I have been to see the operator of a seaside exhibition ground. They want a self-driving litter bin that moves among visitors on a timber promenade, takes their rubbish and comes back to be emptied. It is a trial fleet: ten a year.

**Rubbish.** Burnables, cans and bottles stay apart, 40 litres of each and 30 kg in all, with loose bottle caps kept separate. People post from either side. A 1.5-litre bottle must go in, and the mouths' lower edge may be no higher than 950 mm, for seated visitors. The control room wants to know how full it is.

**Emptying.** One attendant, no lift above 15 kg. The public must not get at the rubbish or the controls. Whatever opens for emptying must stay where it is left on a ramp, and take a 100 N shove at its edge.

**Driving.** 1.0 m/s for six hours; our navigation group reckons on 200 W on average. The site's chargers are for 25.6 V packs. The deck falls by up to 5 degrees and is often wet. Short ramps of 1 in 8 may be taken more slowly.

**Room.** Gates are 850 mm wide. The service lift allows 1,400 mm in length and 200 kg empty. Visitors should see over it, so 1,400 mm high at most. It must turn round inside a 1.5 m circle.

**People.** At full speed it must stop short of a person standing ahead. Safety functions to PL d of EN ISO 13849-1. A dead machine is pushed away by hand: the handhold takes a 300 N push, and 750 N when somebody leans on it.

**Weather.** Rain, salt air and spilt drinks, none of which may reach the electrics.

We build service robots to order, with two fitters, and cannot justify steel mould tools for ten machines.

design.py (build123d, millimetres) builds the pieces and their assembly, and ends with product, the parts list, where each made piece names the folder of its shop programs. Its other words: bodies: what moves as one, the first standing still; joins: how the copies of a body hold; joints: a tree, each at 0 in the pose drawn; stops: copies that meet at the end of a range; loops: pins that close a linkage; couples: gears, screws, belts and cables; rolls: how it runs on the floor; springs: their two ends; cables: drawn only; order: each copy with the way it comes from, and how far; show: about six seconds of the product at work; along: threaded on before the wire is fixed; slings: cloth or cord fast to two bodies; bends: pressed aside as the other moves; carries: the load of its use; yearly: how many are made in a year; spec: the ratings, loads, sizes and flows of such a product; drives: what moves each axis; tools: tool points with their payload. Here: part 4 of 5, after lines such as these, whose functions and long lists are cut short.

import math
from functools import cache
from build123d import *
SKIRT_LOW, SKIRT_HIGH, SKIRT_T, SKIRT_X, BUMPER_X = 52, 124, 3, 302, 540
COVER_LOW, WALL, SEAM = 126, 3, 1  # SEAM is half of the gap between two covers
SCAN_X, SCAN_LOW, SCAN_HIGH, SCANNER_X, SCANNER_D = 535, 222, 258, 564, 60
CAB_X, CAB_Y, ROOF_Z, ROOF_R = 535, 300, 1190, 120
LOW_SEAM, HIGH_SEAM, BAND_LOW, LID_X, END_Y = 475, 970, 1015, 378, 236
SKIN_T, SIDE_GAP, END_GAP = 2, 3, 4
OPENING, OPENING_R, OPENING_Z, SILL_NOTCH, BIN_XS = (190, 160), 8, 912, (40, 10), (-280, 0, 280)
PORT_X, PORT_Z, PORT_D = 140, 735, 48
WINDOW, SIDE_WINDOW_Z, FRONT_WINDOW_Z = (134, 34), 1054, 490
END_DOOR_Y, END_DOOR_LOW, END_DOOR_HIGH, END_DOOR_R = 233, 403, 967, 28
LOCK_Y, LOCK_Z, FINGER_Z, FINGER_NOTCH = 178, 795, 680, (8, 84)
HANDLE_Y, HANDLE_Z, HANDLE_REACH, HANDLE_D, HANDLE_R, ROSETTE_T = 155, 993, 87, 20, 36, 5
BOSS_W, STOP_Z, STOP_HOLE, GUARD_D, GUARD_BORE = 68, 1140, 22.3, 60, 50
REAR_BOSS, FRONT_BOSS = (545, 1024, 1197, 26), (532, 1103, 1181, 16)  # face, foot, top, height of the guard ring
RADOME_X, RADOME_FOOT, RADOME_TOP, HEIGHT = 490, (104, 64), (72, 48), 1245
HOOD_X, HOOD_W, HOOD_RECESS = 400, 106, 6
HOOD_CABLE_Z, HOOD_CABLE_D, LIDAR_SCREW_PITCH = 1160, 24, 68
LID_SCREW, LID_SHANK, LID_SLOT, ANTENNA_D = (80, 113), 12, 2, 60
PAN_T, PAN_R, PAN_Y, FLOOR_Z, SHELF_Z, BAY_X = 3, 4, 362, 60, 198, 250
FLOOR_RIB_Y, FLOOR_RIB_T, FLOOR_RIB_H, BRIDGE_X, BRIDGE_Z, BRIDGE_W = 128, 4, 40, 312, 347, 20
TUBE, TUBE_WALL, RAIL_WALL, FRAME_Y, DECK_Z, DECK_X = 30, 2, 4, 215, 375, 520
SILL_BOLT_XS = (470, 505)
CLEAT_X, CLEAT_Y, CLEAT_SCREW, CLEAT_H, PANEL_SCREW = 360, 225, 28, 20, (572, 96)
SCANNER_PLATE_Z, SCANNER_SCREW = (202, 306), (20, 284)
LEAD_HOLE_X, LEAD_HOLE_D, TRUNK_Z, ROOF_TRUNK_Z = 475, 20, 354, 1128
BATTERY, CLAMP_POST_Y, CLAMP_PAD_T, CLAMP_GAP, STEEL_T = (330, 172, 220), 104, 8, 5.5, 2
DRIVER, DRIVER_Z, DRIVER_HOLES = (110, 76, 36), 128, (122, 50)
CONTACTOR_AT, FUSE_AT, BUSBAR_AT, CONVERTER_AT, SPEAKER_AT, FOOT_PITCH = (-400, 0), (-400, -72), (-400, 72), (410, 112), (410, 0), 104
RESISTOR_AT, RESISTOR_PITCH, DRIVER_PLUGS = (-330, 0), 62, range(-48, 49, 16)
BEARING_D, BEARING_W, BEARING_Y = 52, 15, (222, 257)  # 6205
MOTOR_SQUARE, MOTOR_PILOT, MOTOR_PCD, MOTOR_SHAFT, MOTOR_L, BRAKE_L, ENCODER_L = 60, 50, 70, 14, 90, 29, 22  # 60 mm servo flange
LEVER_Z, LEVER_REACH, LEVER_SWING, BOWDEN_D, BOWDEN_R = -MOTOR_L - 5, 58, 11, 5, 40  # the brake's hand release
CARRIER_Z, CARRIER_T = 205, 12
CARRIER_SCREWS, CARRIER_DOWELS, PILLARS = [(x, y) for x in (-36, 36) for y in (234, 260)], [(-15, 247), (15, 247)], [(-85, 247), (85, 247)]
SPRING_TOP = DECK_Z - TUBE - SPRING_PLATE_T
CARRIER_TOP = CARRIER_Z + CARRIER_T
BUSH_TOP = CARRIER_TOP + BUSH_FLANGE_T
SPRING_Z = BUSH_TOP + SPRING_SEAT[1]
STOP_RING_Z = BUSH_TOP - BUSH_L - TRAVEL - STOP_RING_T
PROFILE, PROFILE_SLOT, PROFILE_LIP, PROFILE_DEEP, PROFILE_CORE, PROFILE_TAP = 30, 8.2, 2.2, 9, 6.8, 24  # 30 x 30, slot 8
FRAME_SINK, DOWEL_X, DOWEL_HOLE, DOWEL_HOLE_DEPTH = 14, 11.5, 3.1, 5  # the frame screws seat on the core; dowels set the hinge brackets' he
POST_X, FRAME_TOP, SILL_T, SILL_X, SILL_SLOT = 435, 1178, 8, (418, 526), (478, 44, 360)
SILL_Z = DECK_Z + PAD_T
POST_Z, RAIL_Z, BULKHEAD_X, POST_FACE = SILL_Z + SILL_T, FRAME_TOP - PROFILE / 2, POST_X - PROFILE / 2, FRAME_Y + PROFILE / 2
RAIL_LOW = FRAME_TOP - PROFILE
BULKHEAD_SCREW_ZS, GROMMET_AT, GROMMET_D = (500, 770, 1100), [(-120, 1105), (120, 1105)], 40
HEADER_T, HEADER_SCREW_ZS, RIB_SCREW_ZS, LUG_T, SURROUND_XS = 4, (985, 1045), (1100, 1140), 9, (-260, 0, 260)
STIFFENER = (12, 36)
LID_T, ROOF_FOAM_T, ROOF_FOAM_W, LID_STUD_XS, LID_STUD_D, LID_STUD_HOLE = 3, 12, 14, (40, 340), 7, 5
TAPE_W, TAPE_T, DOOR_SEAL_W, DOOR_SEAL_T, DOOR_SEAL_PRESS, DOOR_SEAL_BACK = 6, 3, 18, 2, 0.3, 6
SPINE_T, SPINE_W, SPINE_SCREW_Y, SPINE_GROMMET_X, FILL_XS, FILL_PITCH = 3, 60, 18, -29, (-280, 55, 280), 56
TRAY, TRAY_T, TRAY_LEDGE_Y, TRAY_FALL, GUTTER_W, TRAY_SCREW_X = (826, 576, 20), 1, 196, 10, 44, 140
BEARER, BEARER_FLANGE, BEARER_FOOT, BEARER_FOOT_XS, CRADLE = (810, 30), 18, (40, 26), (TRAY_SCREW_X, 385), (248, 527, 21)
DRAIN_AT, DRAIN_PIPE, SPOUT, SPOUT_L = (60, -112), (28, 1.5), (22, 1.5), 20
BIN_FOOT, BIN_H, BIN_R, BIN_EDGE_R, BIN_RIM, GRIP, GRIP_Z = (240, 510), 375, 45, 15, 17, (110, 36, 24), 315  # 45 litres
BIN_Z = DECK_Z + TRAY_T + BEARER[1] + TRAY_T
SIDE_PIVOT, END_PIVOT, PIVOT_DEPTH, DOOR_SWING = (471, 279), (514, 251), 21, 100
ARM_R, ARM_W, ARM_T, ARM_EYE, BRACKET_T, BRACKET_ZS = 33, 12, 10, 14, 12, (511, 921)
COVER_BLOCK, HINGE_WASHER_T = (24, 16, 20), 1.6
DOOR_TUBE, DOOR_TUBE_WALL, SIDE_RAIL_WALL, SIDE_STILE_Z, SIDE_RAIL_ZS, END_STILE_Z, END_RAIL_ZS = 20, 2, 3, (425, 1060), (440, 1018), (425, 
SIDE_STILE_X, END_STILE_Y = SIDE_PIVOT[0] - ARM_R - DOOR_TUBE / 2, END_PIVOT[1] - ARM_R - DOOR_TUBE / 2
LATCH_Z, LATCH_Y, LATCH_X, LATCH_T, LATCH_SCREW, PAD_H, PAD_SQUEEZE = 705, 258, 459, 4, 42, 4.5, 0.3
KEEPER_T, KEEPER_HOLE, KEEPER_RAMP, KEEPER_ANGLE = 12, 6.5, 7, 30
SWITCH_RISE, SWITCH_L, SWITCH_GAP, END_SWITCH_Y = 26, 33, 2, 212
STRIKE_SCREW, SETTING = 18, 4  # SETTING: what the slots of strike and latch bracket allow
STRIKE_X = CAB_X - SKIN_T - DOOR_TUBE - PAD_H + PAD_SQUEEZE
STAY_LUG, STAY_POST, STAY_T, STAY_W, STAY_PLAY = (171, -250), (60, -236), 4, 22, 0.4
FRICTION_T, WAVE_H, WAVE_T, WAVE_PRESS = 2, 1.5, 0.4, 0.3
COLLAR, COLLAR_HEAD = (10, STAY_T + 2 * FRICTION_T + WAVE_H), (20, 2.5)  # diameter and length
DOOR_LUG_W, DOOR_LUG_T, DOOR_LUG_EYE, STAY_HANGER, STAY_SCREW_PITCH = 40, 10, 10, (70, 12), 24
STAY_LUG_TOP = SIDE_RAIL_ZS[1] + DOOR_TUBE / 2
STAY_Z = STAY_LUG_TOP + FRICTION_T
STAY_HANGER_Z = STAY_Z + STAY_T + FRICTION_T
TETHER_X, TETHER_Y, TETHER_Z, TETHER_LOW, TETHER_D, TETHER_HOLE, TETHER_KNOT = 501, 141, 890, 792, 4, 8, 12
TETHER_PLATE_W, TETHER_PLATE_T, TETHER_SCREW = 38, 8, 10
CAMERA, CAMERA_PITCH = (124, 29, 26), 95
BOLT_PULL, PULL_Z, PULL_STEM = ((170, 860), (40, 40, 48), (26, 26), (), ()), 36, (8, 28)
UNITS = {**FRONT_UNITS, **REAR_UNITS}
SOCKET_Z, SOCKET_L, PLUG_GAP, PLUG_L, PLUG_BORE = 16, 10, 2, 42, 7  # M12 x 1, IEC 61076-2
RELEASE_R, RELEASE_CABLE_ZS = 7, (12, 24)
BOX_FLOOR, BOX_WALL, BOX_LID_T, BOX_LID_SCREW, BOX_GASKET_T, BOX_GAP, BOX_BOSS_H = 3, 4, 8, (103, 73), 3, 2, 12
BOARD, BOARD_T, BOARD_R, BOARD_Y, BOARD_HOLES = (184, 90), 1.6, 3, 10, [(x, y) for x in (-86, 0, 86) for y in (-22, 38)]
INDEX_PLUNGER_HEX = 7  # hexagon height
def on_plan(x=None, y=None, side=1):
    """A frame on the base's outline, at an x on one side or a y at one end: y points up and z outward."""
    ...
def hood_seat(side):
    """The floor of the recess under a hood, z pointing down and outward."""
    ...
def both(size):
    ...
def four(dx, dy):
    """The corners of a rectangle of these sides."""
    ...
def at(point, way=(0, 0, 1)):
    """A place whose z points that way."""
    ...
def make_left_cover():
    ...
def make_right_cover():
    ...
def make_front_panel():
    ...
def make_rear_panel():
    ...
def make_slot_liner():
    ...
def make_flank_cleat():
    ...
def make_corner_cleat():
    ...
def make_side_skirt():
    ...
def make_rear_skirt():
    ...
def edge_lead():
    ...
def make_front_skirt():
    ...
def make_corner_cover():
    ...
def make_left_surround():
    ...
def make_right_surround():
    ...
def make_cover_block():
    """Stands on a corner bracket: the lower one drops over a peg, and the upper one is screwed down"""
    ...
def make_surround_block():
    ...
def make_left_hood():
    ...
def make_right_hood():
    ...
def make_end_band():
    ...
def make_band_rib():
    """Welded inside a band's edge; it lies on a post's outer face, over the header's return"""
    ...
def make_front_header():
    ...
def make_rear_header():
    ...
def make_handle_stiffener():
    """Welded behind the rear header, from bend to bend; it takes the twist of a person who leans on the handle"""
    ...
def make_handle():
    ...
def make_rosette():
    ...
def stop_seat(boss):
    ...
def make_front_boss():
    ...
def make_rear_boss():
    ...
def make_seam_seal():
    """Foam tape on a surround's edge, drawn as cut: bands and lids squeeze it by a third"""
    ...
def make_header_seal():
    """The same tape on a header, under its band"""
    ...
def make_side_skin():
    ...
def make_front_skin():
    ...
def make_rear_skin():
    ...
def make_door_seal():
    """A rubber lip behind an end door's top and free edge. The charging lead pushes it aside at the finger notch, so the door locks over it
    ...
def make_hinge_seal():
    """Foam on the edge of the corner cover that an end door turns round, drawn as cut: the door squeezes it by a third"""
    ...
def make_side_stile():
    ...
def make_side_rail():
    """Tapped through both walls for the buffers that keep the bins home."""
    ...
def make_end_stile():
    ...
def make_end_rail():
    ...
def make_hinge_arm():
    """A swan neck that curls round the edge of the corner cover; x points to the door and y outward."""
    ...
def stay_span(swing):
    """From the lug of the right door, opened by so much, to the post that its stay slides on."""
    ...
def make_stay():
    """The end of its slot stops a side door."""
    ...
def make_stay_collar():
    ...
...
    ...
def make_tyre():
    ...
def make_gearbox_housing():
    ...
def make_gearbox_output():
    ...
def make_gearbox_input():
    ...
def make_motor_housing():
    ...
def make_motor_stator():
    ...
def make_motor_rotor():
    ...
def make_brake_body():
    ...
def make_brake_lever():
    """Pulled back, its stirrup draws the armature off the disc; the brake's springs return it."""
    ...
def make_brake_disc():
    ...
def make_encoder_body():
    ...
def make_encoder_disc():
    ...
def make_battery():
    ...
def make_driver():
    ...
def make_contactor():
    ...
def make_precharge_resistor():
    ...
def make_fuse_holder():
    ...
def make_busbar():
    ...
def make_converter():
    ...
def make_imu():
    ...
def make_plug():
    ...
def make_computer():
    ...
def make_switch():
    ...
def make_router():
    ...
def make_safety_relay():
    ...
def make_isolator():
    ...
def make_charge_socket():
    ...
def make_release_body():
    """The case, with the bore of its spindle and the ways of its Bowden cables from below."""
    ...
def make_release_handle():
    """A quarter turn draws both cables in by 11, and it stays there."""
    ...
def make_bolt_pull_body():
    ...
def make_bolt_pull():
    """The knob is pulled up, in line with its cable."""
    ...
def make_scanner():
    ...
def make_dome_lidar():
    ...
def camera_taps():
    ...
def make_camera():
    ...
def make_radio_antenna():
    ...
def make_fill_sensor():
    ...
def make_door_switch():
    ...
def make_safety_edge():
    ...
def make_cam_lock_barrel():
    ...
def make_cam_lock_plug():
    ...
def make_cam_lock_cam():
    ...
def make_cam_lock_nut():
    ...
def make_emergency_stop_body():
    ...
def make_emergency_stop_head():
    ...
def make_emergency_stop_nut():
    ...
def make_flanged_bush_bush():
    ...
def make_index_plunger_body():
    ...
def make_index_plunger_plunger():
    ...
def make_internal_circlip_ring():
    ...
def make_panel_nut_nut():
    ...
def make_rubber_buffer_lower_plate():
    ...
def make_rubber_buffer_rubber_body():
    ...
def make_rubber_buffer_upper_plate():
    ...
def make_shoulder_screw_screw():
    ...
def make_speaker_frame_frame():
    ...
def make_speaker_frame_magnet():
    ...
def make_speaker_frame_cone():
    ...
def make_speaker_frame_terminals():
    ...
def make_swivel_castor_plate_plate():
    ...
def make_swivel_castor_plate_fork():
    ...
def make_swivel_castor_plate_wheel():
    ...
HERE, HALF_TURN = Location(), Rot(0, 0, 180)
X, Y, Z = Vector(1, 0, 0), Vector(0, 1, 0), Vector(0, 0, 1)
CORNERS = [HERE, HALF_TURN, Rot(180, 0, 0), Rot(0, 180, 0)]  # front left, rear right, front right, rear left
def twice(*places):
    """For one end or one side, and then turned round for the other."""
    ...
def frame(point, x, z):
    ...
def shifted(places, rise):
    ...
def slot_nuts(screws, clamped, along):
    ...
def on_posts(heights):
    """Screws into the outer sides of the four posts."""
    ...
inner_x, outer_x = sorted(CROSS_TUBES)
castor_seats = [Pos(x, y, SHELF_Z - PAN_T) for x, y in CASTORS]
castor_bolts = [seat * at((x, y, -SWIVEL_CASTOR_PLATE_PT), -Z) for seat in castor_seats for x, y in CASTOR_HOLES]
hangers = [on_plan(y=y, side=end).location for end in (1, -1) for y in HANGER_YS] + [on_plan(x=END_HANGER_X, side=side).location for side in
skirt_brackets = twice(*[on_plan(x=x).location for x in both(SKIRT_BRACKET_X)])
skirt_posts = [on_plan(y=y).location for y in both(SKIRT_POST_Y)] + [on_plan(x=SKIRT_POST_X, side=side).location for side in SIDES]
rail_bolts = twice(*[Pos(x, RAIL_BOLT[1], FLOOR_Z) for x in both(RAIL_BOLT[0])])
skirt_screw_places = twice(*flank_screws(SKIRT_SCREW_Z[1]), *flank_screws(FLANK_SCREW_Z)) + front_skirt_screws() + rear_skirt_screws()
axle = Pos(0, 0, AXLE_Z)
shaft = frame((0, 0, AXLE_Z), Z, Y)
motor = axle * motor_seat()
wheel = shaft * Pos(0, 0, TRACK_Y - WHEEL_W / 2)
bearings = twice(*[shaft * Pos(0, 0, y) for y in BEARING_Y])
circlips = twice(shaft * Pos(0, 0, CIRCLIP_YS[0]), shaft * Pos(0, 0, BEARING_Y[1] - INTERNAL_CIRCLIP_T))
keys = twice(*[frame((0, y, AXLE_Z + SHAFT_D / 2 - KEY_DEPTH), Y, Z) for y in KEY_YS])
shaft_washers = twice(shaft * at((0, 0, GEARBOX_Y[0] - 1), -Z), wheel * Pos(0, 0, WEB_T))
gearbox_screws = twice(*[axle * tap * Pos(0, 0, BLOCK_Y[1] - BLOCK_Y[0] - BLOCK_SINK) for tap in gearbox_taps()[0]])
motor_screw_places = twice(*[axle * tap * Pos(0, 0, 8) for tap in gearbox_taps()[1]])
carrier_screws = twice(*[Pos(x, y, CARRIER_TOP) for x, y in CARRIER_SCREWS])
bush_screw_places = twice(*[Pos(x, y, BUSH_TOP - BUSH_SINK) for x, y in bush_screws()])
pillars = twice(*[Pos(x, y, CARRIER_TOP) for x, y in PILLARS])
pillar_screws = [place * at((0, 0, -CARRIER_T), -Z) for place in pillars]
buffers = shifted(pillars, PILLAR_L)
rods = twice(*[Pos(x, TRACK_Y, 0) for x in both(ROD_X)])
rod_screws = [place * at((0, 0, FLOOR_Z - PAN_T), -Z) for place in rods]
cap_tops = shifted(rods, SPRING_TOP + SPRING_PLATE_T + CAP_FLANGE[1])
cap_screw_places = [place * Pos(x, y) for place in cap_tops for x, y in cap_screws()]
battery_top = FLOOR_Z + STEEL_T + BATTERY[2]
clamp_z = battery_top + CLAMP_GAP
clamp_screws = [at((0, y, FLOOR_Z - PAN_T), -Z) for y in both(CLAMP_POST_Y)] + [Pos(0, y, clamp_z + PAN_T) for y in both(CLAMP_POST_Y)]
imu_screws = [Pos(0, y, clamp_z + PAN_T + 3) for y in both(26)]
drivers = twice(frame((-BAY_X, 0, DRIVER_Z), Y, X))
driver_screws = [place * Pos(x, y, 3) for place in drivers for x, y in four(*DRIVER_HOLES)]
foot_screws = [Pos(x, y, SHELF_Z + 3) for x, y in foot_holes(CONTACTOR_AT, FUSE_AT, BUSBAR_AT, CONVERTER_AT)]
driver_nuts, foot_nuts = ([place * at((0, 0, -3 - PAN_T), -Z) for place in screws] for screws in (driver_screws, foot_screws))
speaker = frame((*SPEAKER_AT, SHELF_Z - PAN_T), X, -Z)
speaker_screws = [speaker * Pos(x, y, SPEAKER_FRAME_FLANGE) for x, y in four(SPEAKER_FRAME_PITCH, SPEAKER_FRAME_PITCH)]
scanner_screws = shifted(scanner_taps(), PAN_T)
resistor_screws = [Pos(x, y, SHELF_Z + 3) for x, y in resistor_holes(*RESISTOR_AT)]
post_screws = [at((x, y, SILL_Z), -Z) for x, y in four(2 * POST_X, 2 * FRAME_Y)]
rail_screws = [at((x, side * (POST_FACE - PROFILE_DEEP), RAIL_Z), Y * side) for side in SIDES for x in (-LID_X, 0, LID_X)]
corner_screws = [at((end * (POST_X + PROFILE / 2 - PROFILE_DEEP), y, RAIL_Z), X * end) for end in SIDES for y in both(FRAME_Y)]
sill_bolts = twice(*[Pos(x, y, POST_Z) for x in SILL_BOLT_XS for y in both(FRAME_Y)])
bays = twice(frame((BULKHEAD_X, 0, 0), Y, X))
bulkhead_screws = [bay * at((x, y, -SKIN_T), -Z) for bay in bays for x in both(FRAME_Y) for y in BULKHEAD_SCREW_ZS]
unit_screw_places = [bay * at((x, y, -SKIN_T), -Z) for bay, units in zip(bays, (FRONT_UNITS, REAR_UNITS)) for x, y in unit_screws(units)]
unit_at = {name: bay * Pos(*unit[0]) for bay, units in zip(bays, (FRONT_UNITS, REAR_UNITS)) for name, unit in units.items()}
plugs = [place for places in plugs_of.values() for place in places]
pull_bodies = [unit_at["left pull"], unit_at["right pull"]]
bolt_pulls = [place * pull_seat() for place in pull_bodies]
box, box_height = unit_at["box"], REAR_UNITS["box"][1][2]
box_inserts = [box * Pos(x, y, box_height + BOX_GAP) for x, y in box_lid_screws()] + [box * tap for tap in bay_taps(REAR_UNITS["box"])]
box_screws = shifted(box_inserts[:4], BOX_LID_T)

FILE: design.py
board_inserts = [box * Pos(x, y + BOARD_Y, BOX_BOSS_H) for x, y in BOARD_HOLES]
board_screws = shifted(board_inserts, BOARD_T)
glands = [box * seat for seat in gland_seats()]
spine_screws = twice(at((LID_X, SPINE_SCREW_Y, RAIL_LOW - SPINE_T), -Z))
clinch_nuts = twice(at((*LID_SCREW, RAIL_LOW - SPINE_T), -Z))
fill_sensors = [frame((x, 0, RAIL_LOW - SPINE_T), X, -Z) for x in FILL_XS]
fill_screws = [place * Pos(x, 0, 3) for place in fill_sensors for x in both(FILL_PITCH / 2)]
tray_washers = [Pos(x, y, DECK_Z + TRAY_T + STEEL_T) for x, y in four(2 * TRAY_SCREW_X, 2 * FRAME_Y)]
tray_screws = shifted(tray_washers, 0.8)

# Doors: the right one and the front one, and the others turned round
brackets = [Pos(0, 0, z) * corner for corner in CORNERS for z in BRACKET_ZS]
bracket_screws = [place * seat for place in brackets for seat in bracket_seats()]
bracket_dowels = [place * bracket_dowel() * Pos(0, 0, 1 - LUG_T - DOWEL_HOLE_DEPTH) for place in brackets]
side_pivots = twice(*[frame((SIDE_PIVOT[0], -SIDE_PIVOT[1], z + BRACKET_T / 2), -X, Z) for z in BRACKET_ZS])
end_pivots = twice(*[frame((*END_PIVOT, z + BRACKET_T / 2), -Y, Z) for z in BRACKET_ZS])
pivots = side_pivots + end_pivots
hinge_washers = [place * at((0, 0, -BRACKET_T), -Z) for place in pivots]
stays = twice(frame((*STAY_LUG, STAY_Z), stay_span(0), Z))
collar_l = COLLAR[1] + COLLAR_HEAD[1]
stay_screws = twice(Pos(*STAY_LUG, STAY_LUG_TOP + collar_l), at((*STAY_POST, STAY_HANGER_Z - collar_l), -Z))
wave_washers = shifted(stay_screws, -COLLAR_HEAD[1] - WAVE_H)
friction_washers = [place * Pos(0, 0, z - collar_l) for place in stay_screws for z in (0, FRICTION_T + STAY_T)]
stay_hanger_screws = twice(*[at((STAY_POST[0] + k * STAY_SCREW_PITCH, -POST_FACE - STAY_HANGER[1], RAIL_Z), -Y) for k in (-1, 0, 1)])
tether_screws = twice(*[at((POST_X, -POST_FACE - TETHER_PLATE_T, TETHER_Z + z), -Y) for z in both(TETHER_SCREW)])
side_tube_y, end_tube_x = SKIN_T + DOOR_TUBE / 2 - CAB_Y, CAB_X - SKIN_T - DOOR_TUBE / 2
side_insides = twice(frame((0, SKIN_T - CAB_Y, 0), X, -Y))
bin_buffers = [at((x, side_tube_y + DOOR_TUBE / 2, SIDE_RAIL_ZS[0]), Y) for x in BIN_XS]
liners = [inside * Pos(x, OPENING_Z) for inside in side_insides for x in BIN_XS]
cap_boxes = [inside * Pos(x, PORT_Z) for inside, x in zip(side_insides, (PORT_X, -PORT_X))]
cameras = [inside * Pos(0, SIDE_WINDOW_Z) for inside in side_insides] + [frame((CAB_X - SKIN_T, 0, FRONT_WINDOW_Z), Y, X)]
camera_screws = [place * tap * Pos(0, 0, WALL) for place in cameras for tap in camera_taps()]
locks = twice(frame((CAB_X, -LOCK_Y, LOCK_Z), -Y, X))
strike_screws = twice(*[at((POST_X, -POST_FACE - LATCH_T, LOCK_Z + z), -Y) for z in both(STRIKE_SCREW)])
latch_screws = twice(*[at((POST_X, POST_FACE + LATCH_T, LATCH_Z + z), Y) for z in both(LATCH_SCREW)])
plungers = twice(at((LATCH_X, LATCH_Y, LATCH_Z), X))
keeper_x = SIDE_STILE_X + DOOR_TUBE / 2
door_switches = twice(at((keeper_x + SWITCH_GAP, LATCH_Y, LATCH_Z + SWITCH_RISE), X)) + twice(at((end_tube_x - DOOR_TUBE / 2 - SWITCH_GAP, -END_SWITCH_Y, LOCK_Z + SWITCH_RISE), -X))
switch_nuts = twice(at((LATCH_X, LATCH_Y, LATCH_Z + SWITCH_RISE), X)) + twice(at((STRIKE_X - LATCH_T, -END_SWITCH_Y, LOCK_Z + SWITCH_RISE), -X))
door_pads = twice(at((keeper_x - (KEEPER_T + KEEPER_RAMP) / 2, POST_FACE + LATCH_T, LATCH_Z), -Y)) + twice(at((STRIKE_X, -END_STILE_Y - 3, LOCK_Z), -X))

# Covers
flank_cleats = [f.location * Pos(0, SHELF_Z, 0) for side in (1, -1) for f in cleat_frames(side)[0]]
corner_cleats = [f.location * Pos(0, SHELF_Z, 0) for side in (1, -1) for f in cleat_frames(side)[1]]
base_inserts = [at(p, -Z) for side in (1, -1) for p in cleat_seats(side)] + twice(*[at((PANEL_SCREW[0], y, SHELF_Z), -Z) for y in both(PANEL_SCREW[1])])
base_screws = shifted(base_inserts, PAN_T)
cover_blocks = [frame((corner * cover_screw_frame().location).position + Z * (z + BRACKET_T / 2), Plane(corner * cover_screw_frame().location).y_dir.cross(Z), Z) for corner in CORNERS for z in BRACKET_ZS]
cover_pegs = [place * at((0, 0, -BRACKET_T), -Z) for place in cover_blocks[::2]]
cover_screws = shifted(cover_blocks[1::2], COVER_BLOCK[2])
surround_blocks = twice(*[Pos(x, 0, 0) for x in SURROUND_XS])
surround_screws = [place * at((0, FRAME_Y, RAIL_LOW - LUG_T), -Z) for place in surround_blocks]
lidars = [hood_seat(side).location for side in (1, -1)]
lidar_inserts = [place * Pos(x, 0) for place in lidars for x in both(LIDAR_SCREW_PITCH / 2)]
lidar_screws = shifted(lidar_inserts, 3)
header_screws, rib_screws = on_posts(HEADER_SCREW_ZS), on_posts(RIB_SCREW_ZS)
handle_feet = [at((-CAB_X, y, HANDLE_Z), -X) for y in both(HANDLE_Y)]
handle_screws = [at((HEADER_T + STIFFENER[0] - CAB_X, y, HANDLE_Z), X) for y in both(HANDLE_Y)]
stop_buttons = [stop_seat(FRONT_BOSS), HALF_TURN * stop_seat(REAR_BOSS)]
radome = HALF_TURN * Pos(RADOME_X, 0, REAR_BOSS[2])
lid_screws = twice(Pos(*LID_SCREW, ROOF_Z))
lid_studs = twice(*[Pos(x, y, FRAME_TOP - PROFILE_DEEP) for x in LID_STUD_XS for y in both(FRAME_Y)])
stud_screws = [place * at((0, 0, 2 * PROFILE_DEEP - PROFILE), -Z) for place in lid_studs]
post_nuts = (slot_nuts(bulkhead_screws, SKIN_T, Z) + slot_nuts(bracket_screws, LUG_T, Z) + slot_nuts(header_screws + rib_screws, HEADER_T, Z)
             + slot_nuts(strike_screws + latch_screws, LATCH_T, Z) + slot_nuts(tether_screws, TETHER_PLATE_T, Z))
rail_nuts = slot_nuts(spine_screws, SPINE_T, Y) + slot_nuts(surround_screws, LUG_T, X) + slot_nuts(stay_hanger_screws, STAY_HANGER[1], X)


def xyz(v):
    return [round(c, 3) + 0.0 for c in Vector(v)]


def placed(piece, places):
    return [place * piece for place in places]


# ======================================================================== Cables
def lead(d, colour, *way, bend=None):
    """A cable by its corners, each bent at four diameters or at the radius given; a corner that moves names its body first."""
    bodies = [p[0] if isinstance(p[0], str) else "frame" for p in way]
    points = [Vector(p[-3:]) for p in way]
    legs = [b - a for a, b in zip(points, points[1:])]
    wants = [0, *[(bend or 4 * d) * math.tan(math.radians(u.get_angle(v) / 2)) for u, v in zip(legs, legs[1:])], 0]
    shares = [min(1, 0.96 * leg.length / (a + b or 1)) for leg, a, b in zip(legs, wants, wants[1:])]
    through = [(bodies[0], points[0], legs[0])]
    for k, (u, v) in enumerate(zip(legs, legs[1:]), 1):
        back = wants[k] * min(shares[k - 1], shares[k])
        through += [(bodies[k], points[k] - u.normalized() * back, u), (bodies[k], points[k] + v.normalized() * back, v)] if back > 0.01 else [(bodies[k], points[k], u)]
    through.append((bodies[-1], points[-1], legs[-1]))
    return {"d": d, "finish": f"{colour} rubber", "through": [[body, xyz(point), xyz(heading.normalized())] for body, point, heading in through]}


def turned_round(way):
    return [(*p[:-3], -p[-3], -p[-2], p[-1]) for p in way]


def rising(x, y, z, to):
    """A lead that leaves a terminal straight up or down, to that height."""
    return [(x, y, z), (x, y, to)]


def from_unit(name, x, way, to, reach, depth=SOCKET_Z):
    """From x on the top (1) or the bottom (-1) of a unit on a bulkhead."""
    return rising(*(unit_at[name] * Pos(x, way * (UNITS[name][1][1] / 2 + reach), depth)).position, to)


def from_plug(name, x, way, to):
    """From a socket, straight through its plug."""
    return [from_unit(name, x, way, to, SOCKET_L)[0], *from_unit(name, x, way, to, PLUG_GAP + PLUG_L)]


def from_terminal(name, x, to):
    return from_unit(name, x, -1, to, reach=8)


def from_board(k, *way):
    """From a terminal of the power board out through its gland, and down through the sill."""
    x, y, _ = glands[k].position
    start = [(x, y, (box * Pos(0, BOARD_Y - BOARD[1] / 2, 0)).position.Z), (x, y, 575)]
    return start + (list(way) if way else [(-SLOT_X, y, 520), (-SLOT_X, y, TRUNK_Z)])


def from_relay(k):
    """From the k-th of the safety relay's six right-hand plugs round the control box; all but the first go on down through the sill."""
    y, z = -119 - 8 * k, 790 + 8 * k
    way = [*from_plug("relay", UNITS["relay"][4][2 + k], -1, z), (-PLUG_X, y, z)]
    return way + ([(-PLUG_X, y, 640), (-SLOT_X, y + 40, 565), (-SLOT_X, y + 40, TRUNK_Z)] if k else [])


def from_driver(k, plug, to):
    return rising(*(drivers[k] * Pos(DRIVER_PLUGS[plug], DRIVER[1] / 2 + 8, 16)).position, to)


def from_stud(unit, dx, dy, height, to):
    return rising(unit[0] + dx, unit[1] + dy, SHELF_Z + height + 10, to)


def on_suspension(k, way):
    return [(("left suspension", "right suspension")[k], *p) for p in way]


def from_motor(k, back, height, to):
    """From a socket on top of a motor; it rides on the suspension."""
    return on_suspension(k, rising(*(twice(motor)[k] * Pos(0, height, -back)).position, to))


def to_lever(k, z):
    """Down from that height to a brake's release lever."""
    end, corner = ((twice(motor)[k] * Pos(LEVER_REACH, 0, back)).position for back in (LEVER_Z - 3, -MOTOR_L - 80))
    return [(corner.X, corner.Y, z), *on_suspension(k, [corner]), (("left brake lever", "right brake lever")[k], *end)]


def pulled(first, way, last=None):
    """A Bowden cable's ends move with what pulls it, and with what it pulls."""
    return [(first, *way[0]), *way[1:-1], (last, *way[-1]) if last else way[-1]]


def from_switch(k, length):
    return [tuple((door_switches[k] * Pos(0, 0, SWITCH_L + z)).position) for z in (0, length)]


def beside_battery(y, z=TRUNK_Z):
    """Forward past the battery, which can then be lifted out between the leads."""
    return [(x, y, z) for x in both(BATTERY[0] / 2 + 30)]


def to_computer(y):
    """Along the base, up through the front sill and into the computer from below."""
    return [(SLOT_X, y, TRUNK_Z), (SLOT_X, y, 430), *from_plug("computer", y, -1, 500)[::-1]]


def through_grommet(end, side, place):
    """Along +x through a bulkhead, at one of six places round its grommet."""
    y, z = GROMMET_AT[1]
    off = Vector(9, 0).rotate(Axis.Z, 60 * place)
    return [(end * BULKHEAD_X + dx, side * y + off.X, z + off.Y) for dx in both(40)]


def down_to(name, y, place):
    """Under the roof to the left grommet of the front bay, and down to a plug."""
    entry, leave = through_grommet(1, 1, place)
    x = BULKHEAD_X + (62, 68, 74, 56, 44, 50)[place]
    plug = from_plug(name, y, -1, 828) if name == "router" else from_plug(name, y, 1, 808)
    return [(330, entry[1], ROOF_TRUNK_Z + entry[2] - GROMMET_AT[1][1] - 9), entry, (x, *leave[1:]), (x, plug[0][1], 1000), (x, plug[0][1], 828 if name == "router" else 850), *plug[::-1]]


def hinge_loop(door):
    """From the right door's camera along the door, with a loop that lets it swing."""
    y = SKIN_T - CAB_Y + CAMERA[2] - 1
    return [(door, 0, y, SIDE_WINDOW_Z), (door, 0, y + 18, SIDE_WINDOW_Z), (door, 402, y + 8, SIDE_WINDOW_Z), (door, 402, y + 8, 900), (402, -190, 900)]


def from_hood(side):
    """From a dome lidar through its surround and the band's rib."""
    return [(HOOD_X, side * 300, 1166), (HOOD_X, side * 282, 1160), (HOOD_X, side * 248, 1160), (HOOD_X, side * 248, 1100), (POST_X + 46, side * 248, 1100)]


SLOT_X, PLUG_X = SILL_SLOT[0], BULKHEAD_X + SOCKET_Z
plus, minus = (rising(-135, y, battery_top + 10, 322) for y in both(45))
fuse_in, fuse_out = (from_stud(FUSE_AT, dx, 0, 28, 322 if dx > 0 else 285) for dx in (28, -28))
bus_plus, bus_minus = ([from_stud(BUSBAR_AT, dx, dy, 24, to) for dx, to in zip((-28, 0, 28), tops)] for dy, tops in ((-13, (275, 300, TRUNK_Z)), (13, (290, 270, 322))))
contactor_in, contactor_out, coil, mirror_contact = (from_stud(CONTACTOR_AT, dx, dy, 58, to) for dx, dy, to in ((-16, 0, 300), (16, 0, 300), (0, 19, TRUNK_Z), (0, -19, 335)))
resistor_in, resistor_out = (from_stud(RESISTOR_AT, 0, dy, 12, 245) for dy in both(16))
converter_in, converter_out = (from_stud(CONVERTER_AT, dx, -22, 34, to) for dx, to in ((-36, TRUNK_Z), (36, 332)))
release_cables = [pulled("brake release", from_unit("release", -RELEASE_R, -1, 570, reach=-UNITS["release"][1][1] / 2, depth=z)) for z in RELEASE_CABLE_ZS]
bolt_cable = [*from_unit("left pull", 0, 1, 775, reach=-PULL_STEM[1], depth=PULL_Z), (505, 170, LATCH_Z), (505, LATCH_Y, LATCH_Z), (LATCH_X + INDEX_PLUNGER_HEX, LATCH_Y, LATCH_Z)]

# Rails
#   25.6 V, 60 A: battery, 60 A fuse, isolator, busbar; 10 mm2. The charging socket, with its own 30 A fuse, lies between fuse and isolator.
#   25.6 V drive, 2 x 25 A peak: busbar, contactor, both motor drivers; 6 mm2. The limit of the drivers keeps the sum under 60 A.
#     15 ohm across the contactor charge the drivers' capacitors with 1.7 A at most before it closes.
#   25.6 V control, 7.5 A: the busbar's 10 A way, power board (fused): computer, converter, safety relay and through it the scanner, contactor coil, brakes.
#   12 V, 5 A: converter, network switch; from there with their Ethernet to both dome lidars and the router.
#   5 V, 3 A: the computer's ports: three cameras, inertial sensor, three fill sensors, satellite antenna.
# Drivers and inputs
#   Left and right motor (10 A rated, 25 A peak) and encoder: their own driver. One CAN line joins battery, both drivers and computer.
#   Left and right brake (0.3 A), contactor coil (0.2 A): outputs of the power board, fed through the safety relay's contact.
#   Safety relay's inputs: both stop buttons, the scanner's protective field, the safety edge, the charging socket's pilot, the brake release's switch.
#     Any of them takes off the drivers' torque (one two-channel lead each), and drops the contactor and the brakes. It resets only if the mirror contact shows the contactor open.
#   The protective field reaches 1.5 m ahead of the skirt, for 1 m/s on a wet deck that falls by up to 5 degrees. On steeper ramps it drives at 0.6 m/s. Backward it drives at 0.15 m/s, and at 0.1 m/s on those ramps.
#   To push it by the handle, with or without power, the brake release behind the rear door lifts both brakes by cable; the gearboxes run backward.
#   Four door switches and loudspeaker: computer. Its heartbeat goes with its supply lead to the board's watchdog, and stops while a door is open.
CABLES = [
    lead(7, "red", *plus, *fuse_in[::-1]),
    lead(7, "red", *fuse_out, (-470, -146, 320), (-470, -146, 405), *from_terminal("isolator", -16, 445)[::-1]),
    lead(7, "red", *from_terminal("isolator", 16, 445), (-484, -160, 410), (-484, -160, 275), *bus_plus[0][::-1]),
    lead(7, "black", *minus, *bus_minus[2][::-1]),
    lead(7, "red", *bus_plus[1], *contactor_in[::-1]),
    lead(7, "red", *from_terminal("socket", 14, 450), (-468, 96, 415), (-468, 96, 312), (-445, -72, 312), (-433, -72, 260), (-433, -72, fuse_out[0][2])),
    lead(7, "black", *from_terminal("socket", -14, 445), (-486, 100, 410), (-486, 100, 290), *bus_minus[0][::-1]),
    lead(6, "red", *contactor_out, (-300, -48, 270), *from_driver(0, 0, 270)[::-1]),
    lead(6, "red", (contactor_out[0][0], 4, contactor_out[0][2]), (contactor_out[0][0], 4, 335), *beside_battery(104, 335), *from_driver(1, 0, 335)[::-1]),
    lead(6, "black", *bus_minus[1], (-370, 118, 270), (-310, 100, 270), (-275, -32, 250), *from_driver(0, 1, 250)[::-1]),
    lead(6, "black", (bus_minus[1][0][0], 90, bus_minus[1][0][2]), (bus_minus[1][0][0], 118, 335), *beside_battery(118, 335), (275, 70, 325), *from_driver(1, 1, 305)[::-1]),
    lead(3, "red", (contactor_in[0][0], -6, 261), (contactor_in[0][0], -40, 261), (-370, -40, 245), *resistor_in[::-1]),
    lead(3, "red", (contactor_out[0][0] + 6, 0, 261), (-360, 0, 261), *resistor_out[::-1]),
    *[lead(8, "orange", *from_driver(k, 5, 280), *from_motor(k, 66, 44, 280)[::-1]) for k in (0, 1)],
    *[lead(5, "green", *from_driver(k, 6, 240), *from_motor(k, 130, 38, 240)[::-1]) for k in (0, 1)],
    lead(5, "violet", *rising(-135, 0, battery_top + 10, 314), *from_driver(0, 2, 300)[::-1]),
    lead(5, "violet", *from_driver(0, 3, 337), *beside_battery(-132, 337), *from_driver(1, 3, 325)[::-1]),
    lead(5, "violet", *from_driver(1, 2, 335), (330, 16, 335), (400, 0, TRUNK_Z), *to_computer(0)),
    lead(6.5, "grey", *from_board(0), *bus_plus[2][::-1]),
    lead(3, "black", (*bus_plus[2][0][:2], 262), (-350, 72, 262), (-350, 85, 244), (bus_minus[2][0][0] + 6, 85, bus_minus[2][0][2] - 3)),  # its second core
    lead(6.5, "grey", *from_board(1), (-300, 55, TRUNK_Z), *beside_battery(110), *converter_in[::-1]),
    lead(5, "grey", *from_board(2), (-290, 33, TRUNK_Z), (-262, 33, 305), (-169, 187, 305), *from_motor(0, 107, 40, 260)[::-1]),
    lead(5, "grey", *from_board(3), *coil[::-1]),
    lead(6.5, "grey", *from_board(4), (-285, -11, TRUNK_Z), *beside_battery(-132), (285, -30, TRUNK_Z), *to_computer(-30)),
    lead(5, "grey", *from_board(5), (-290, -33, TRUNK_Z), (-205, -141, TRUNK_Z), (60, -141, TRUNK_Z), (110, -146, 335), (169, -187, 325), *from_motor(1, 107, 40, 260)[::-1]),
    lead(6.5, "yellow", *from_board(6, (-PLUG_X, -119, 575)), *from_relay(0)[::-1]),
    lead(4, "yellow", *from_relay(1), (-430, -60, 340), *mirror_contact[::-1]),
    lead(4, "yellow", *from_relay(2), (-295, -95, TRUNK_Z), (-262, -80, 312), *from_driver(0, 4, 312)[::-1]),
    lead(4, "yellow", *from_relay(3), (-290, -103, TRUNK_Z), *beside_battery(-149), (250, -120, 335), *from_driver(1, 4, 305)[::-1]),
    lead(4, "yellow", tuple(edge_lead().position), (560, 0, edge_lead().position.Z), (560, 0, 172), (LEAD_HOLE_X, 0, 172), (LEAD_HOLE_X, 0, 255), (440, -70, 300), (400, -70, TRUNK_Z),
         (290, -70, TRUNK_Z), *beside_battery(-157)[::-1], (-295, -111, TRUNK_Z), *from_relay(4)[::-1]),
    lead(5, "yellow", (DECK_X + PAN_T, 0, SCANNER_SCREW[1] + 4), (490, 0, SCANNER_SCREW[1] + 4), (450, -79, 315), (410, -79, TRUNK_Z), (295, -79, TRUNK_Z), *beside_battery(-165)[::-1],
         (-300, -119, TRUNK_Z), *from_relay(5)[::-1]),
    lead(4, "yellow", *from_plug("socket", 0, 1, 795), *from_plug("relay", -55, -1, 795)[::-1]),
    lead(4, "yellow", *from_plug("release", 0, 1, 815), *from_plug("relay", -77, -1, 815)[::-1]),
    lead(5, "yellow", (-REAR_BOSS[0] + 40, 16, STOP_Z - 5), (-REAR_BOSS[0] + 40, 50, STOP_Z - 5), (-480, 50, 1085), *from_plug("relay", -24, 1, 1050)[::-1]),
    lead(5, "yellow", (FRONT_BOSS[0] - 40, -16, STOP_Z - 5), (FRONT_BOSS[0] - 40, -111, STOP_Z - 5), *through_grommet(1, -1, 0)[::-1], *through_grommet(-1, -1, 0)[::-1],
         (-460, -60, 1075), *from_plug("relay", 24, 1, 1050)[::-1]),
    lead(5, "grey", *converter_out, (464, -110, 332), (468, -141, 480), *from_plug("switch", -36, -1, 560)[::-1]),
    lead(6, "blue", (DECK_X + PAN_T, 0, SCANNER_SCREW[1] - 4), (494, 0, SCANNER_SCREW[1] - 4), (490, -126, 290), (490, -126, 520), (PLUG_X, -126, 600), (PLUG_X, -126, 790),
         *from_plug("switch", 0, -1, 828)[::-1]),
    lead(5, "blue", *from_plug("switch", 36, -1, 835), *from_plug("computer", -72, 1, 805)[::-1]),
    lead(5, "blue", *from_plug("switch", 36, 1, 1042), *from_plug("router", 0, 1, 1042)[::-1]),
    lead(5, "blue", *from_hood(-1), (POST_X + 46, -150, 1085), *from_plug("switch", -36, 1, 1050)[::-1]),
    lead(5, "blue", *from_hood(1), (POST_X + 46, 172, 1096), (POST_X + 74, 140, 1075), (POST_X + 74, 60, 1055), (POST_X + 74, -105, 1055), *from_plug("switch", 0, 1, 1055)[::-1]),
    lead(4, "black", *rising(0, 0, clamp_z + PAN_T + 25, 340), (60, 68, 342), (400, 68, 340), (440, 30, TRUNK_Z), *to_computer(30)),
    lead(4, "black", (SPEAKER_AT[0] + 3, 32, SHELF_Z + 18.5), (SPEAKER_AT[0] + 3, 32, 280), (430, -60, TRUNK_Z), *to_computer(-60)),
    lead(4, "black", *from_switch(0, 21), (494, 150, 735), (480, 125, 812), *from_plug("computer", 96, 1, 812)[::-1]),
    lead(4, "black", *from_switch(1, 21), (-494, -205, 725), (-494, -205, 600), (-494, -127, 430), (-SLOT_X, -127, 410), (-SLOT_X, -127, TRUNK_Z),
         (-305, -127, TRUNK_Z), *beside_battery(-173), (300, -90, TRUNK_Z), *to_computer(-90)),
    lead(4, "black", *from_switch(2, 16), (466, -96, 815), *from_plug("computer", -96, 1, 815)[::-1]),
    lead(4, "black", *from_switch(3, 16), (-472, 208, 760), (-472, 208, 480), (-494, 175, 440), (-490, 130, 415), (-490, 130, TRUNK_Z), *beside_battery(130), (420, 130, TRUNK_Z), (440, 60, TRUNK_Z), *to_computer(60)),
    lead(4.5, "black", ("front door", CAB_X - SKIN_T - CAMERA[2] + 1, 0, FRONT_WINDOW_Z), ("front door", 492, 0, FRONT_WINDOW_Z), ("front door", 500, 185, FRONT_WINDOW_Z + 60),
         ("front door", 500, 185, 660), (450, 160, 660), (450, 160, 500), *from_plug("computer", 90, -1, 500)[::-1]),
    lead(4.5, "black", *hinge_loop("right door"), (385, -170, 1105), *through_grommet(1, -1, 3), (470, -48, 1020), (470, -48, 850), *from_plug("computer", -48, 1, 808)[::-1]),
    lead(4.5, "black", *turned_round(hinge_loop("left door")), (-385, 170, 1119), *down_to("computer", 72, 0)),
    *[lead(4, "black", (x, 14, RAIL_LOW - 10), (x, 60 + 8 * k, RAIL_LOW - 10), *down_to("computer", y, place)) for k, (x, y, place) in enumerate(zip(FILL_XS, (48, 24, 0), (1, 2, 3)))],
    lead(3, "black", *rising(SPINE_GROMMET_X + 3, 0, FRAME_TOP, 1110), *down_to("router", 0, 4)),
    lead(3, "black", *rising(2 - RADOME_X, 0, REAR_BOSS[2], 1110), (-480, 120, 1100), *through_grommet(-1, 1, 5), *down_to("computer", -24, 5)),
    # Bowden cables: the brake release to both levers, and each pull to its door bolt
    lead(BOWDEN_D, "black", *release_cables[0], (-466, 165, 440), (-466, 165, 290), (-350, 248, 290), *to_lever(0, 290), bend=BOWDEN_R),
    lead(BOWDEN_D, "black", *release_cables[1], (-478, 152, 440), (-478, 152, 318), (200, 150, 318), (200, -150, 318), *to_lever(1, 318), bend=BOWDEN_R),
    *[lead(BOWDEN_D, "black", *pulled(f"{name} pull", way, f"{name} bolt"), bend=5 * BOWDEN_D) for name, way in (("left", bolt_cable), ("right", turned_round(bolt_cable)))],
]


if __name__ == "__main__":
    assembly = Compound(children=[
        HERE * make_chassis_pan(),  # Chassis pan-1
        *placed(make_floor_rib(), twice(frame((0, FLOOR_RIB_Y, FLOOR_Z), X, -Y))),  # Floor rib
        *placed(make_inner_cross_tube(), twice(frame((inner_x, 0, SHELF_Z + TUBE / 2), X, Y))),  # Inner cross tube
        *placed(make_outer_cross_tube(), twice(frame((outer_x, 0, SHELF_Z + TUBE / 2), X, Y))),  # Outer cross tube
        *placed(make_leg(), twice(*[Pos(x, FRAME_Y, (DECK_Z + SHELF_Z) / 2) for x in (*both(inner_x), *both(outer_x))])),  # Leg
        *placed(make_deck_rail(), twice(frame((0, FRAME_Y, DECK_Z - TUBE / 2), Y, X))),  # Deck rail
        *placed(make_cable_bridge(), twice(Pos(BRIDGE_X, 0, BRIDGE_Z))),  # Cable bridge
        *placed(make_castor_pad(), shifted(castor_seats, PAN_T)),  # Castor pad
        *placed(make_sill_pad(), twice(*[Pos(x, FRAME_Y, DECK_Z) for x in both(sum(SILL_BOLT_XS) / 2)])),  # Sill pad
        *placed(make_spring_plate(), twice(Pos(0, 0, SPRING_TOP))),  # Spring plate
        *placed(make_skirt_hanger(), hangers),  # Skirt hanger
        *placed(make_skirt_bracket(), skirt_brackets),  # Skirt bracket
        *placed(make_skirt_post(), skirt_posts),  # Skirt post
        frame((DECK_X, 0, sum(SCANNER_PLATE_Z) / 2), Y, X) * make_scanner_plate(),  # Scanner plate-1
        Pos(0, 0, FLOOR_Z) * make_battery_tray(),  # Battery tray-1
        *placed(make_swivel_castor_plate_plate(), castor_seats),  # Castor plate
        *placed(make_swivel_castor_plate_fork(), castor_seats),  # Castor fork
        *placed(make_swivel_castor_plate_wheel(), castor_seats),  # Castor wheel
        *placed(make_hex_bolt(10, 20), castor_bolts),  # Castor bolt
        *placed(make_bearing_block(), twice(axle)),  # Bearing block
        *placed(make_internal_circlip_ring(), circlips),  # Circlip
        *placed(make_outer_ring(), bearings),  # Bearing outer ring
        *placed(make_inner_ring(), bearings),  # Bearing inner ring
        *placed(make_bearing_spacer(), twice(shaft * Pos(0, 0, BEARING_Y[0] + BEARING_W))),  # Bearing spacer
        *placed(make_wheel_shaft(), twice(shaft)),  # Wheel shaft
        *placed(make_key(), keys),  # Shaft key
        *placed(make_shaft_washer(), shaft_washers),  # Shaft washer
        *placed(make_cap_screw(8, 20), shifted(shaft_washers, 4)),  # Shaft screw
        *placed(make_wheel_centre(), twice(wheel)),  # Wheel centre
        *placed(make_tyre(), twice(wheel)),  # Tyre
        *placed(make_gearbox_housing(), twice(axle)),  # Gearbox housing
        *placed(make_gearbox_output(), twice(shaft)),  # Gearbox output
        *placed(make_gearbox_input(), twice(motor)),  # Gearbox input
        *placed(make_cap_screw(6, 50), gearbox_screws),  # Gearbox screw
        *placed(make_motor_housing(), twice(motor)),  # Motor housing
        *placed(make_motor_stator(), twice(motor)),  # Motor stator
        *placed(make_motor_rotor(), twice(motor)),  # Motor rotor
        *placed(make_brake_body(), twice(motor)),  # Brake body
        *placed(make_brake_disc(), twice(motor)),  # Brake disc
        *placed(make_brake_lever(), twice(motor)),  # Brake lever
        *placed(make_encoder_body(), twice(motor)),  # Encoder body
        *placed(make_encoder_disc(), twice(motor)),  # Encoder disc
        *placed(make_cap_screw(5, 16), motor_screw_places),  # Motor screw
        *placed(make_carrier(), twice(Pos(0, 0, CARRIER_Z))),  # Carrier
        *placed(make_dowel(6, 20), twice(*[Pos(x, y, CARRIER_Z - 9) for x, y in CARRIER_DOWELS])),  # Carrier dowel
        *placed(make_cap_screw(8, 25), carrier_screws),  # Carrier screw
        *placed(make_linear_bush(), shifted(rods, CARRIER_TOP)),  # Linear bush
        *placed(make_cap_screw(5, 12), bush_screw_places),  # Bush screw
        *placed(make_buffer_pillar(), pillars),  # Buffer pillar
        *placed(make_cap_screw(8, 25), pillar_screws),  # Pillar screw
        *placed(make_rubber_buffer_lower_plate(), buffers + bin_buffers),  # Buffer stud
        *placed(make_rubber_buffer_rubber_body(), buffers + bin_buffers),  # Buffer rubber
        *placed(make_rubber_buffer_upper_plate(), buffers + bin_buffers),  # Buffer cap
        *placed(make_guide_rod(), shifted(rods, FLOOR_Z)),  # Guide rod
        *placed(make_spring_seat(), shifted(rods, BUSH_TOP)),  # Spring seat
        *placed(make_spring(), shifted(rods, SPRING_Z)),  # Spring
        *placed(make_spring_cap(), [place * Rot(180, 0, 0) for place in cap_tops]),  # Spring cap
        *placed(make_hex_bolt(6, 55), cap_screw_places),  # Spring cap screw
        *placed(make_stop_ring(), shifted(rods, STOP_RING_Z)),  # Stop ring
        *placed(make_stop_collar(), shifted(rods, FLOOR_Z)),  # Stop collar
        *placed(make_button_screw(8, 20), rod_screws),  # Rod screw
        *placed(make_skirt_rail(), twice(on_plan(x=0).location)),  # Skirt rail
        *placed(make_cap_screw(4, 8), rail_bolts),  # Skirt rail screw

        Pos(0, 0, FLOOR_Z + STEEL_T) * make_battery(),  # Battery-1
        *placed(make_clamp_post(), [Pos(0, y, FLOOR_Z) for y in both(CLAMP_POST_Y)]),  # Clamp post
        Pos(0, 0, clamp_z - CLAMP_PAD_T) * make_clamp_pad(),  # Clamp pad-1
        Pos(0, 0, clamp_z) * make_clamp_bar(),  # Clamp bar-1
        *placed(make_button_screw(8, 16), clamp_screws),  # Clamp screw
        Pos(0, 0, clamp_z + PAN_T) * make_imu(),  # Inertial sensor-1
        *placed(make_cap_screw(3, 6), imu_screws),  # Inertial sensor screw
        *placed(make_driver(), drivers),  # Motor driver
        *placed(make_cap_screw(4, 12), driver_screws),  # Driver screw
        *placed(make_lock_nut(4), driver_nuts),  # Driver nut
        Pos(*CONTACTOR_AT, SHELF_Z) * make_contactor(),  # Contactor-1
        Pos(*RESISTOR_AT, SHELF_Z) * make_precharge_resistor(),  # Precharge resistor-1
        *placed(make_cap_screw(3, 6), resistor_screws),  # Resistor screw
        Pos(*FUSE_AT, SHELF_Z) * make_fuse_holder(),  # Main fuse-1
        Pos(*BUSBAR_AT, SHELF_Z) * make_busbar(),  # Busbar-1
        Pos(*CONVERTER_AT, SHELF_Z) * make_converter(),  # Converter-1
        *placed(make_cap_screw(5, 16), foot_screws),  # Foot screw
        *placed(make_lock_nut(5), foot_nuts),  # Foot nut
        speaker * make_speaker_frame_frame(),  # Speaker frame-1
        speaker * make_speaker_frame_magnet(),  # Speaker magnet-1
        speaker * make_speaker_frame_cone(),  # Speaker cone-1
        speaker * make_speaker_frame_terminals(),  # Speaker terminals-1
        *placed(make_cap_screw(3, 6), speaker_screws),  # Speaker screw
        HERE * make_scanner(),  # Scanner-1
        *placed(make_cap_screw(5, 10), scanner_screws),  # Scanner screw
        Pos(0, 0, DECK_Z) * make_drip_tray(),  # Drip tray-1
        *placed(make_tray_end(), [Pos(x, 0, DECK_Z) for x in both((TRAY[0] + TRAY_T) / 2)]),  # Tray end
        Pos(*DRAIN_AT, DECK_Z - TRAY_FALL - SPOUT_L) * make_spout(),  # Spout-1
        *placed(make_bearer(), twice(Pos(0, 0, DECK_Z + TRAY_T))),  # Bearer
        *placed(make_cradle(), [Pos(x, BIN_FOOT[1] / 2 + 2 * TRAY_T - CRADLE[1] / 2, BIN_Z - TRAY_T) for x in BIN_XS]),  # Cradle
        *placed(make_sealing_washer(), tray_washers),  # Sealing washer
        *placed(make_cap_screw(4, 12), tray_screws),  # Tray screw
        Pos(*DRAIN_AT, SKIRT_LOW) * make_drain_pipe(),  # Drain pipe-1
        *placed(make_bin(), [Pos(x, 0, BIN_Z) for x in BIN_XS]),  # Bin
        *placed(make_sill(), twice(Pos(0, 0, SILL_Z))),  # Sill
        *placed(make_sill_edging(), twice(Pos(SILL_SLOT[0], 0, SILL_Z))),  # Sill edging
        *placed(make_cap_screw(8, 16), sill_bolts),  # Sill bolt
        *placed(make_post(), twice(*[Pos(POST_X, y, POST_Z) for y in both(FRAME_Y)])),  # Post
        *placed(make_button_screw(8, 25), post_screws),  # Post screw
        *placed(make_top_rail(), twice(frame((BULKHEAD_X, -FRAME_Y, RAIL_Z), -Y, -X))),  # Top rail
        *placed(make_cross_rail(), [frame((x, PROFILE / 2 - FRAME_Y, RAIL_Z), Z, Y) for x in (-LID_X, 0, LID_X)]),  # Cross rail
        *placed(make_cap_screw(8, 40), rail_screws + corner_screws),  # Frame screw
        *placed(make_slot_nut(), post_nuts + rail_nuts),  # Slot nut
        Pos(0, 0, RAIL_LOW) * make_roof_spine(),  # Roof spine-1
        *placed(make_clinch_nut(), clinch_nuts),  # Clinch nut
        *placed(make_button_screw(5, 10), spine_screws),  # Spine screw
        *placed(make_fill_sensor(), fill_sensors),  # Fill sensor
        *placed(make_cap_screw(3, 6), fill_screws),  # Fill sensor screw
        Pos(0, 0, FRAME_TOP) * make_radio_antenna(),  # Radio antenna-1
        at((0, 0, RAIL_LOW - SPINE_T), -Z) * make_cap_screw(8, 45),  # Antenna bolt-1
        bays[0] * make_front_bulkhead(),  # Front bulkhead-1
        bays[1] * make_rear_bulkhead(),  # Rear bulkhead-1
        *placed(make_button_screw(5, 10), bulkhead_screws),  # Bulkhead screw
        *placed(make_drip_edge(), twice(HERE)),  # Drip edge
        *placed(make_grommet(GROMMET_D, 32, SKIN_T), [bay * Pos(*place) for bay in bays for place in GROMMET_AT]),  # Grommet
        *placed(make_grommet(LEAD_HOLE_D, 15, PAN_T), [Pos(LEAD_HOLE_X, 0, SHELF_Z), Pos(SPINE_GROMMET_X, 0, RAIL_LOW)]),  # Lead grommet
        unit_at["computer"] * make_computer(),  # Computer-1
        unit_at["switch"] * make_switch(),  # Network switch-1
        unit_at["router"] * make_router(),  # Router-1
        unit_at["relay"] * make_safety_relay(),  # Safety relay-1
        unit_at["isolator"] * make_isolator(),  # Isolator-1
        unit_at["socket"] * make_charge_socket(),  # Charging socket-1
        unit_at["release"] * make_release_body(),  # Brake release body-1
        unit_at["release"] * make_release_handle(),  # Brake release handle-1
        *placed(make_bolt_pull_body(), pull_bodies),  # Bolt pull body
        *placed(make_bolt_pull(), bolt_pulls),  # Bolt pull
        *placed(make_plug(), plugs),  # Plug
        *placed(make_button_screw(4, 8), unit_screw_places),  # Unit screw
        box * make_control_box(),  # Control box-1
        box * Pos(0, BOARD_Y, BOX_BOSS_H) * make_power_board(),  # Power board-1
        box * Pos(0, 0, box_height) * make_box_gasket(),  # Box gasket-1
        box * Pos(0, 0, box_height + BOX_GAP) * make_box_lid(),  # Box lid-1
        *placed(make_insert(4), box_inserts),  # Box insert
        *placed(make_insert(3), board_inserts),  # Board insert
        *placed(make_cap_screw(3, 6), board_screws),  # Board screw
        *placed(make_button_screw(4, 16), box_screws),  # Box screw
        *placed(make_gland(), glands),  # Gland
        *placed(make_panel_nut_nut(), [place * at((0, 0, -BOX_WALL), -Z) for place in glands]),  # Gland nut
        *placed(make_corner_bracket(), brackets),  # Corner bracket
        *placed(make_dowel(3, 12), bracket_dowels),  # Bracket dowel
        *placed(make_cap_screw(5, 16), bracket_screws),  # Bracket screw
        *placed(make_shoulder_screw_screw(), shifted(pivots, -BRACKET_T - HINGE_WASHER_T)),  # Hinge pin
        *placed(make_hinge_washer(), hinge_washers),  # Hinge washer
        *placed(make_lock_nut(5), shifted(hinge_washers, HINGE_WASHER_T)),  # Hinge nut
        *placed(make_flanged_bush_bush(), [place * at((0, 0, 1), -Z) for place in pivots]),  # Hinge bush
        *placed(make_hinge_arm(), shifted(pivots, 1)),  # Hinge arm
        *placed(make_side_skin(), [Pos(0, y, 0) for y in both(CAB_Y - SKIN_T / 2)]),  # Side skin
        *placed(make_side_stile(), twice(*[Pos(x, side_tube_y, sum(SIDE_STILE_Z) / 2) for x in both(SIDE_STILE_X)])),  # Side stile
        *placed(make_side_rail(), twice(*[frame((0, side_tube_y, z), Y, X) for z in SIDE_RAIL_ZS])),  # Side rail
        *placed(make_keeper(), twice(HALF_TURN * Pos(keeper_x, 0, LATCH_Z))),  # Keeper
        *placed(make_stay_lug(), twice(Pos(*STAY_LUG, STAY_LUG_TOP - DOOR_LUG_T))),  # Stay lug
        *placed(make_stay_hanger(), twice(frame((STAY_POST[0], -POST_FACE, STAY_HANGER_Z), X, -Y))),  # Stay hanger
        *placed(make_button_screw(5, 20), stay_hanger_screws),  # Hanger screw
        *placed(make_stay(), stays),  # Stay
        *placed(make_stay_collar(), [place * Rot(180, 0, 0) for place in stay_screws]),  # Stay collar
        *placed(make_friction_washer(), friction_washers),  # Friction washer
        *placed(make_wave_washer(), wave_washers),  # Wave washer
        *placed(make_cap_screw(6, 20), stay_screws),  # Stay screw
        *placed(make_opening_liner(), liners),  # Opening liner
        *placed(make_chute(), liners),  # Chute
        *placed(make_cap_box(), cap_boxes),  # Cap box
        *placed(make_cap_cup(), cap_boxes),  # Cap cup
        *placed(make_camera_holder(), cameras),  # Camera holder
        *placed(make_camera(), cameras),  # Camera
        *placed(make_button_screw(4, 8), camera_screws),  # Camera screw
        Pos(CAB_X, 0, 0) * make_front_skin(),  # Front skin-1
        HALF_TURN * Pos(CAB_X, 0, 0) * make_rear_skin(),  # Rear skin-1
        *placed(make_door_seal(), twice(Pos(CAB_X - SKIN_T, 0, 0))),  # Door seal
        *placed(make_end_stile(), twice(*[Pos(end_tube_x, y, sum(END_STILE_Z) / 2) for y in both(END_STILE_Y)])),  # End stile
        *placed(make_end_rail(), twice(*[frame((end_tube_x, 0, z), X, Y) for z in END_RAIL_ZS])),  # End rail
        *placed(make_tether_lug(), twice(frame((TETHER_X, TETHER_Y, END_RAIL_ZS[1] + DOOR_TUBE / 2 - DOOR_LUG_T), Y, Z))),  # Tether lug
        *placed(make_tether_plate(), twice(frame((POST_X, -POST_FACE, TETHER_Z), X, -Y))),  # Tether plate
        *placed(make_cap_screw(5, 16), tether_screws),  # Tether screw
        *placed(make_tether(), twice(Pos(TETHER_X, 0, 0))),  # Tether
        *placed(make_cam_lock_barrel(), locks),  # Lock barrel
        *placed(make_cam_lock_plug(), locks),  # Lock plug
        *placed(make_cam_lock_nut(), locks),  # Lock nut
        *placed(make_cam_lock_cam(), locks),  # Lock cam
        *placed(make_strike(), twice(Pos(0, 0, LOCK_Z))),  # Strike
        *placed(make_button_screw(5, 12), strike_screws),  # Strike screw
        *placed(make_latch_bracket(), twice(Pos(0, 0, LATCH_Z))),  # Latch bracket
        *placed(make_button_screw(5, 12), latch_screws),  # Latch screw
        *placed(make_index_plunger_body(), plungers),  # Door bolt body
        *placed(make_index_plunger_plunger(), plungers),  # Door bolt
        *placed(make_panel_nut_nut(), [place * at((0, 0, -LATCH_T), -Z) for place in plungers]),  # Door bolt nut
        *placed(make_door_switch(), door_switches),  # Door switch
        *placed(make_switch_nut(), switch_nuts),  # Switch nut
        *placed(make_door_pad(), door_pads),  # Door pad
        HERE * make_left_cover(),  # Left cover-1
        HERE * make_right_cover(),  # Right cover-1
        HERE * make_front_panel(),  # Front panel-1
        HERE * make_rear_panel(),  # Rear panel-1
        *placed(make_slot_liner(), [Pos(0, 0, (SCAN_LOW + SCAN_HIGH) / 2) * corner for corner in CORNERS[::2]]),  # Slot liner
        *placed(make_flank_cleat(), flank_cleats),  # Flank cleat
        *placed(make_corner_cleat(), corner_cleats),  # Corner cleat
        *placed(make_insert(5), base_inserts),  # Cover insert
        *placed(make_button_screw(5, 10), base_screws),  # Base screw
        *placed(make_side_skirt(), twice(HERE)),  # Side skirt
        HERE * make_front_skirt(),  # Front skirt-1
        HERE * make_rear_skirt(),  # Rear skirt-1
        HERE * make_safety_edge(),  # Safety edge-1
        *placed(make_button_screw(4, 8), skirt_screw_places),  # Skirt screw
        *placed(make_corner_cover(), [Pos(0, 0, (LOW_SEAM + HIGH_SEAM) / 2) * corner for corner in CORNERS]),  # Corner cover
        *placed(make_hinge_seal(), twice(Pos(CAB_X - WALL / 2, END_DOOR_Y + END_GAP / 2, LOW_SEAM + SEAM))),  # Hinge seal
        *placed(make_cover_block(), cover_blocks),  # Cover block
        *placed(make_button_screw(5, 20), cover_pegs),  # Cover peg
        *placed(make_button_screw(5, 30), cover_screws),  # Cover screw
        HERE * make_left_surround(),  # Left surround-1
        HERE * make_right_surround(),  # Right surround-1
        *placed(make_seam_seal(), twice(Pos(0, END_Y, 0))),  # Seam seal
        *placed(make_surround_block(), surround_blocks),  # Surround block
        *placed(make_cap_screw(5, 16), surround_screws),  # Surround screw
        HERE * make_left_hood(),  # Left hood-1
        HERE * make_right_hood(),  # Right hood-1
        *placed(make_dome_lidar(), lidars),  # Dome lidar
        *placed(make_insert(3), lidar_inserts),  # Hood insert
        *placed(make_button_screw(3, 8), lidar_screws),  # Lidar screw
        HERE * make_front_header(),  # Front header-1
        HALF_TURN * make_rear_header(),  # Rear header-1
        *placed(make_button_screw(5, 12), header_screws),  # Header screw
        *placed(make_header_seal(), twice(Pos(CAB_X - 0.5 - TAPE_W / 2, 0, BAND_LOW))),  # Header seal
        frame((HEADER_T - CAB_X, 0, HANDLE_Z), Y, X) * make_handle_stiffener(),  # Handle stiffener-1
        HALF_TURN * Pos(CAB_X + ROSETTE_T, 0, HANDLE_Z) * make_handle(),  # Handle-1
        *placed(make_rosette(), handle_feet),  # Rosette
        *placed(make_cap_screw(8, 35), handle_screws),  # Handle screw
        *placed(make_end_band(), twice(HERE)),  # End band
        *placed(make_band_rib(), twice(*[Pos(0, y, 0) for y in both(POST_FACE + HEADER_T / 2)])),  # Band rib
        *placed(make_button_screw(5, 12), rib_screws),  # Rib screw
        HERE * make_front_boss(),  # Front boss-1
        HALF_TURN * make_rear_boss(),  # Rear boss-1
        *placed(make_emergency_stop_body(), stop_buttons),  # Stop button body
        *placed(make_emergency_stop_head(), stop_buttons),  # Stop button head
        *placed(make_emergency_stop_nut(), stop_buttons),  # Stop button nut
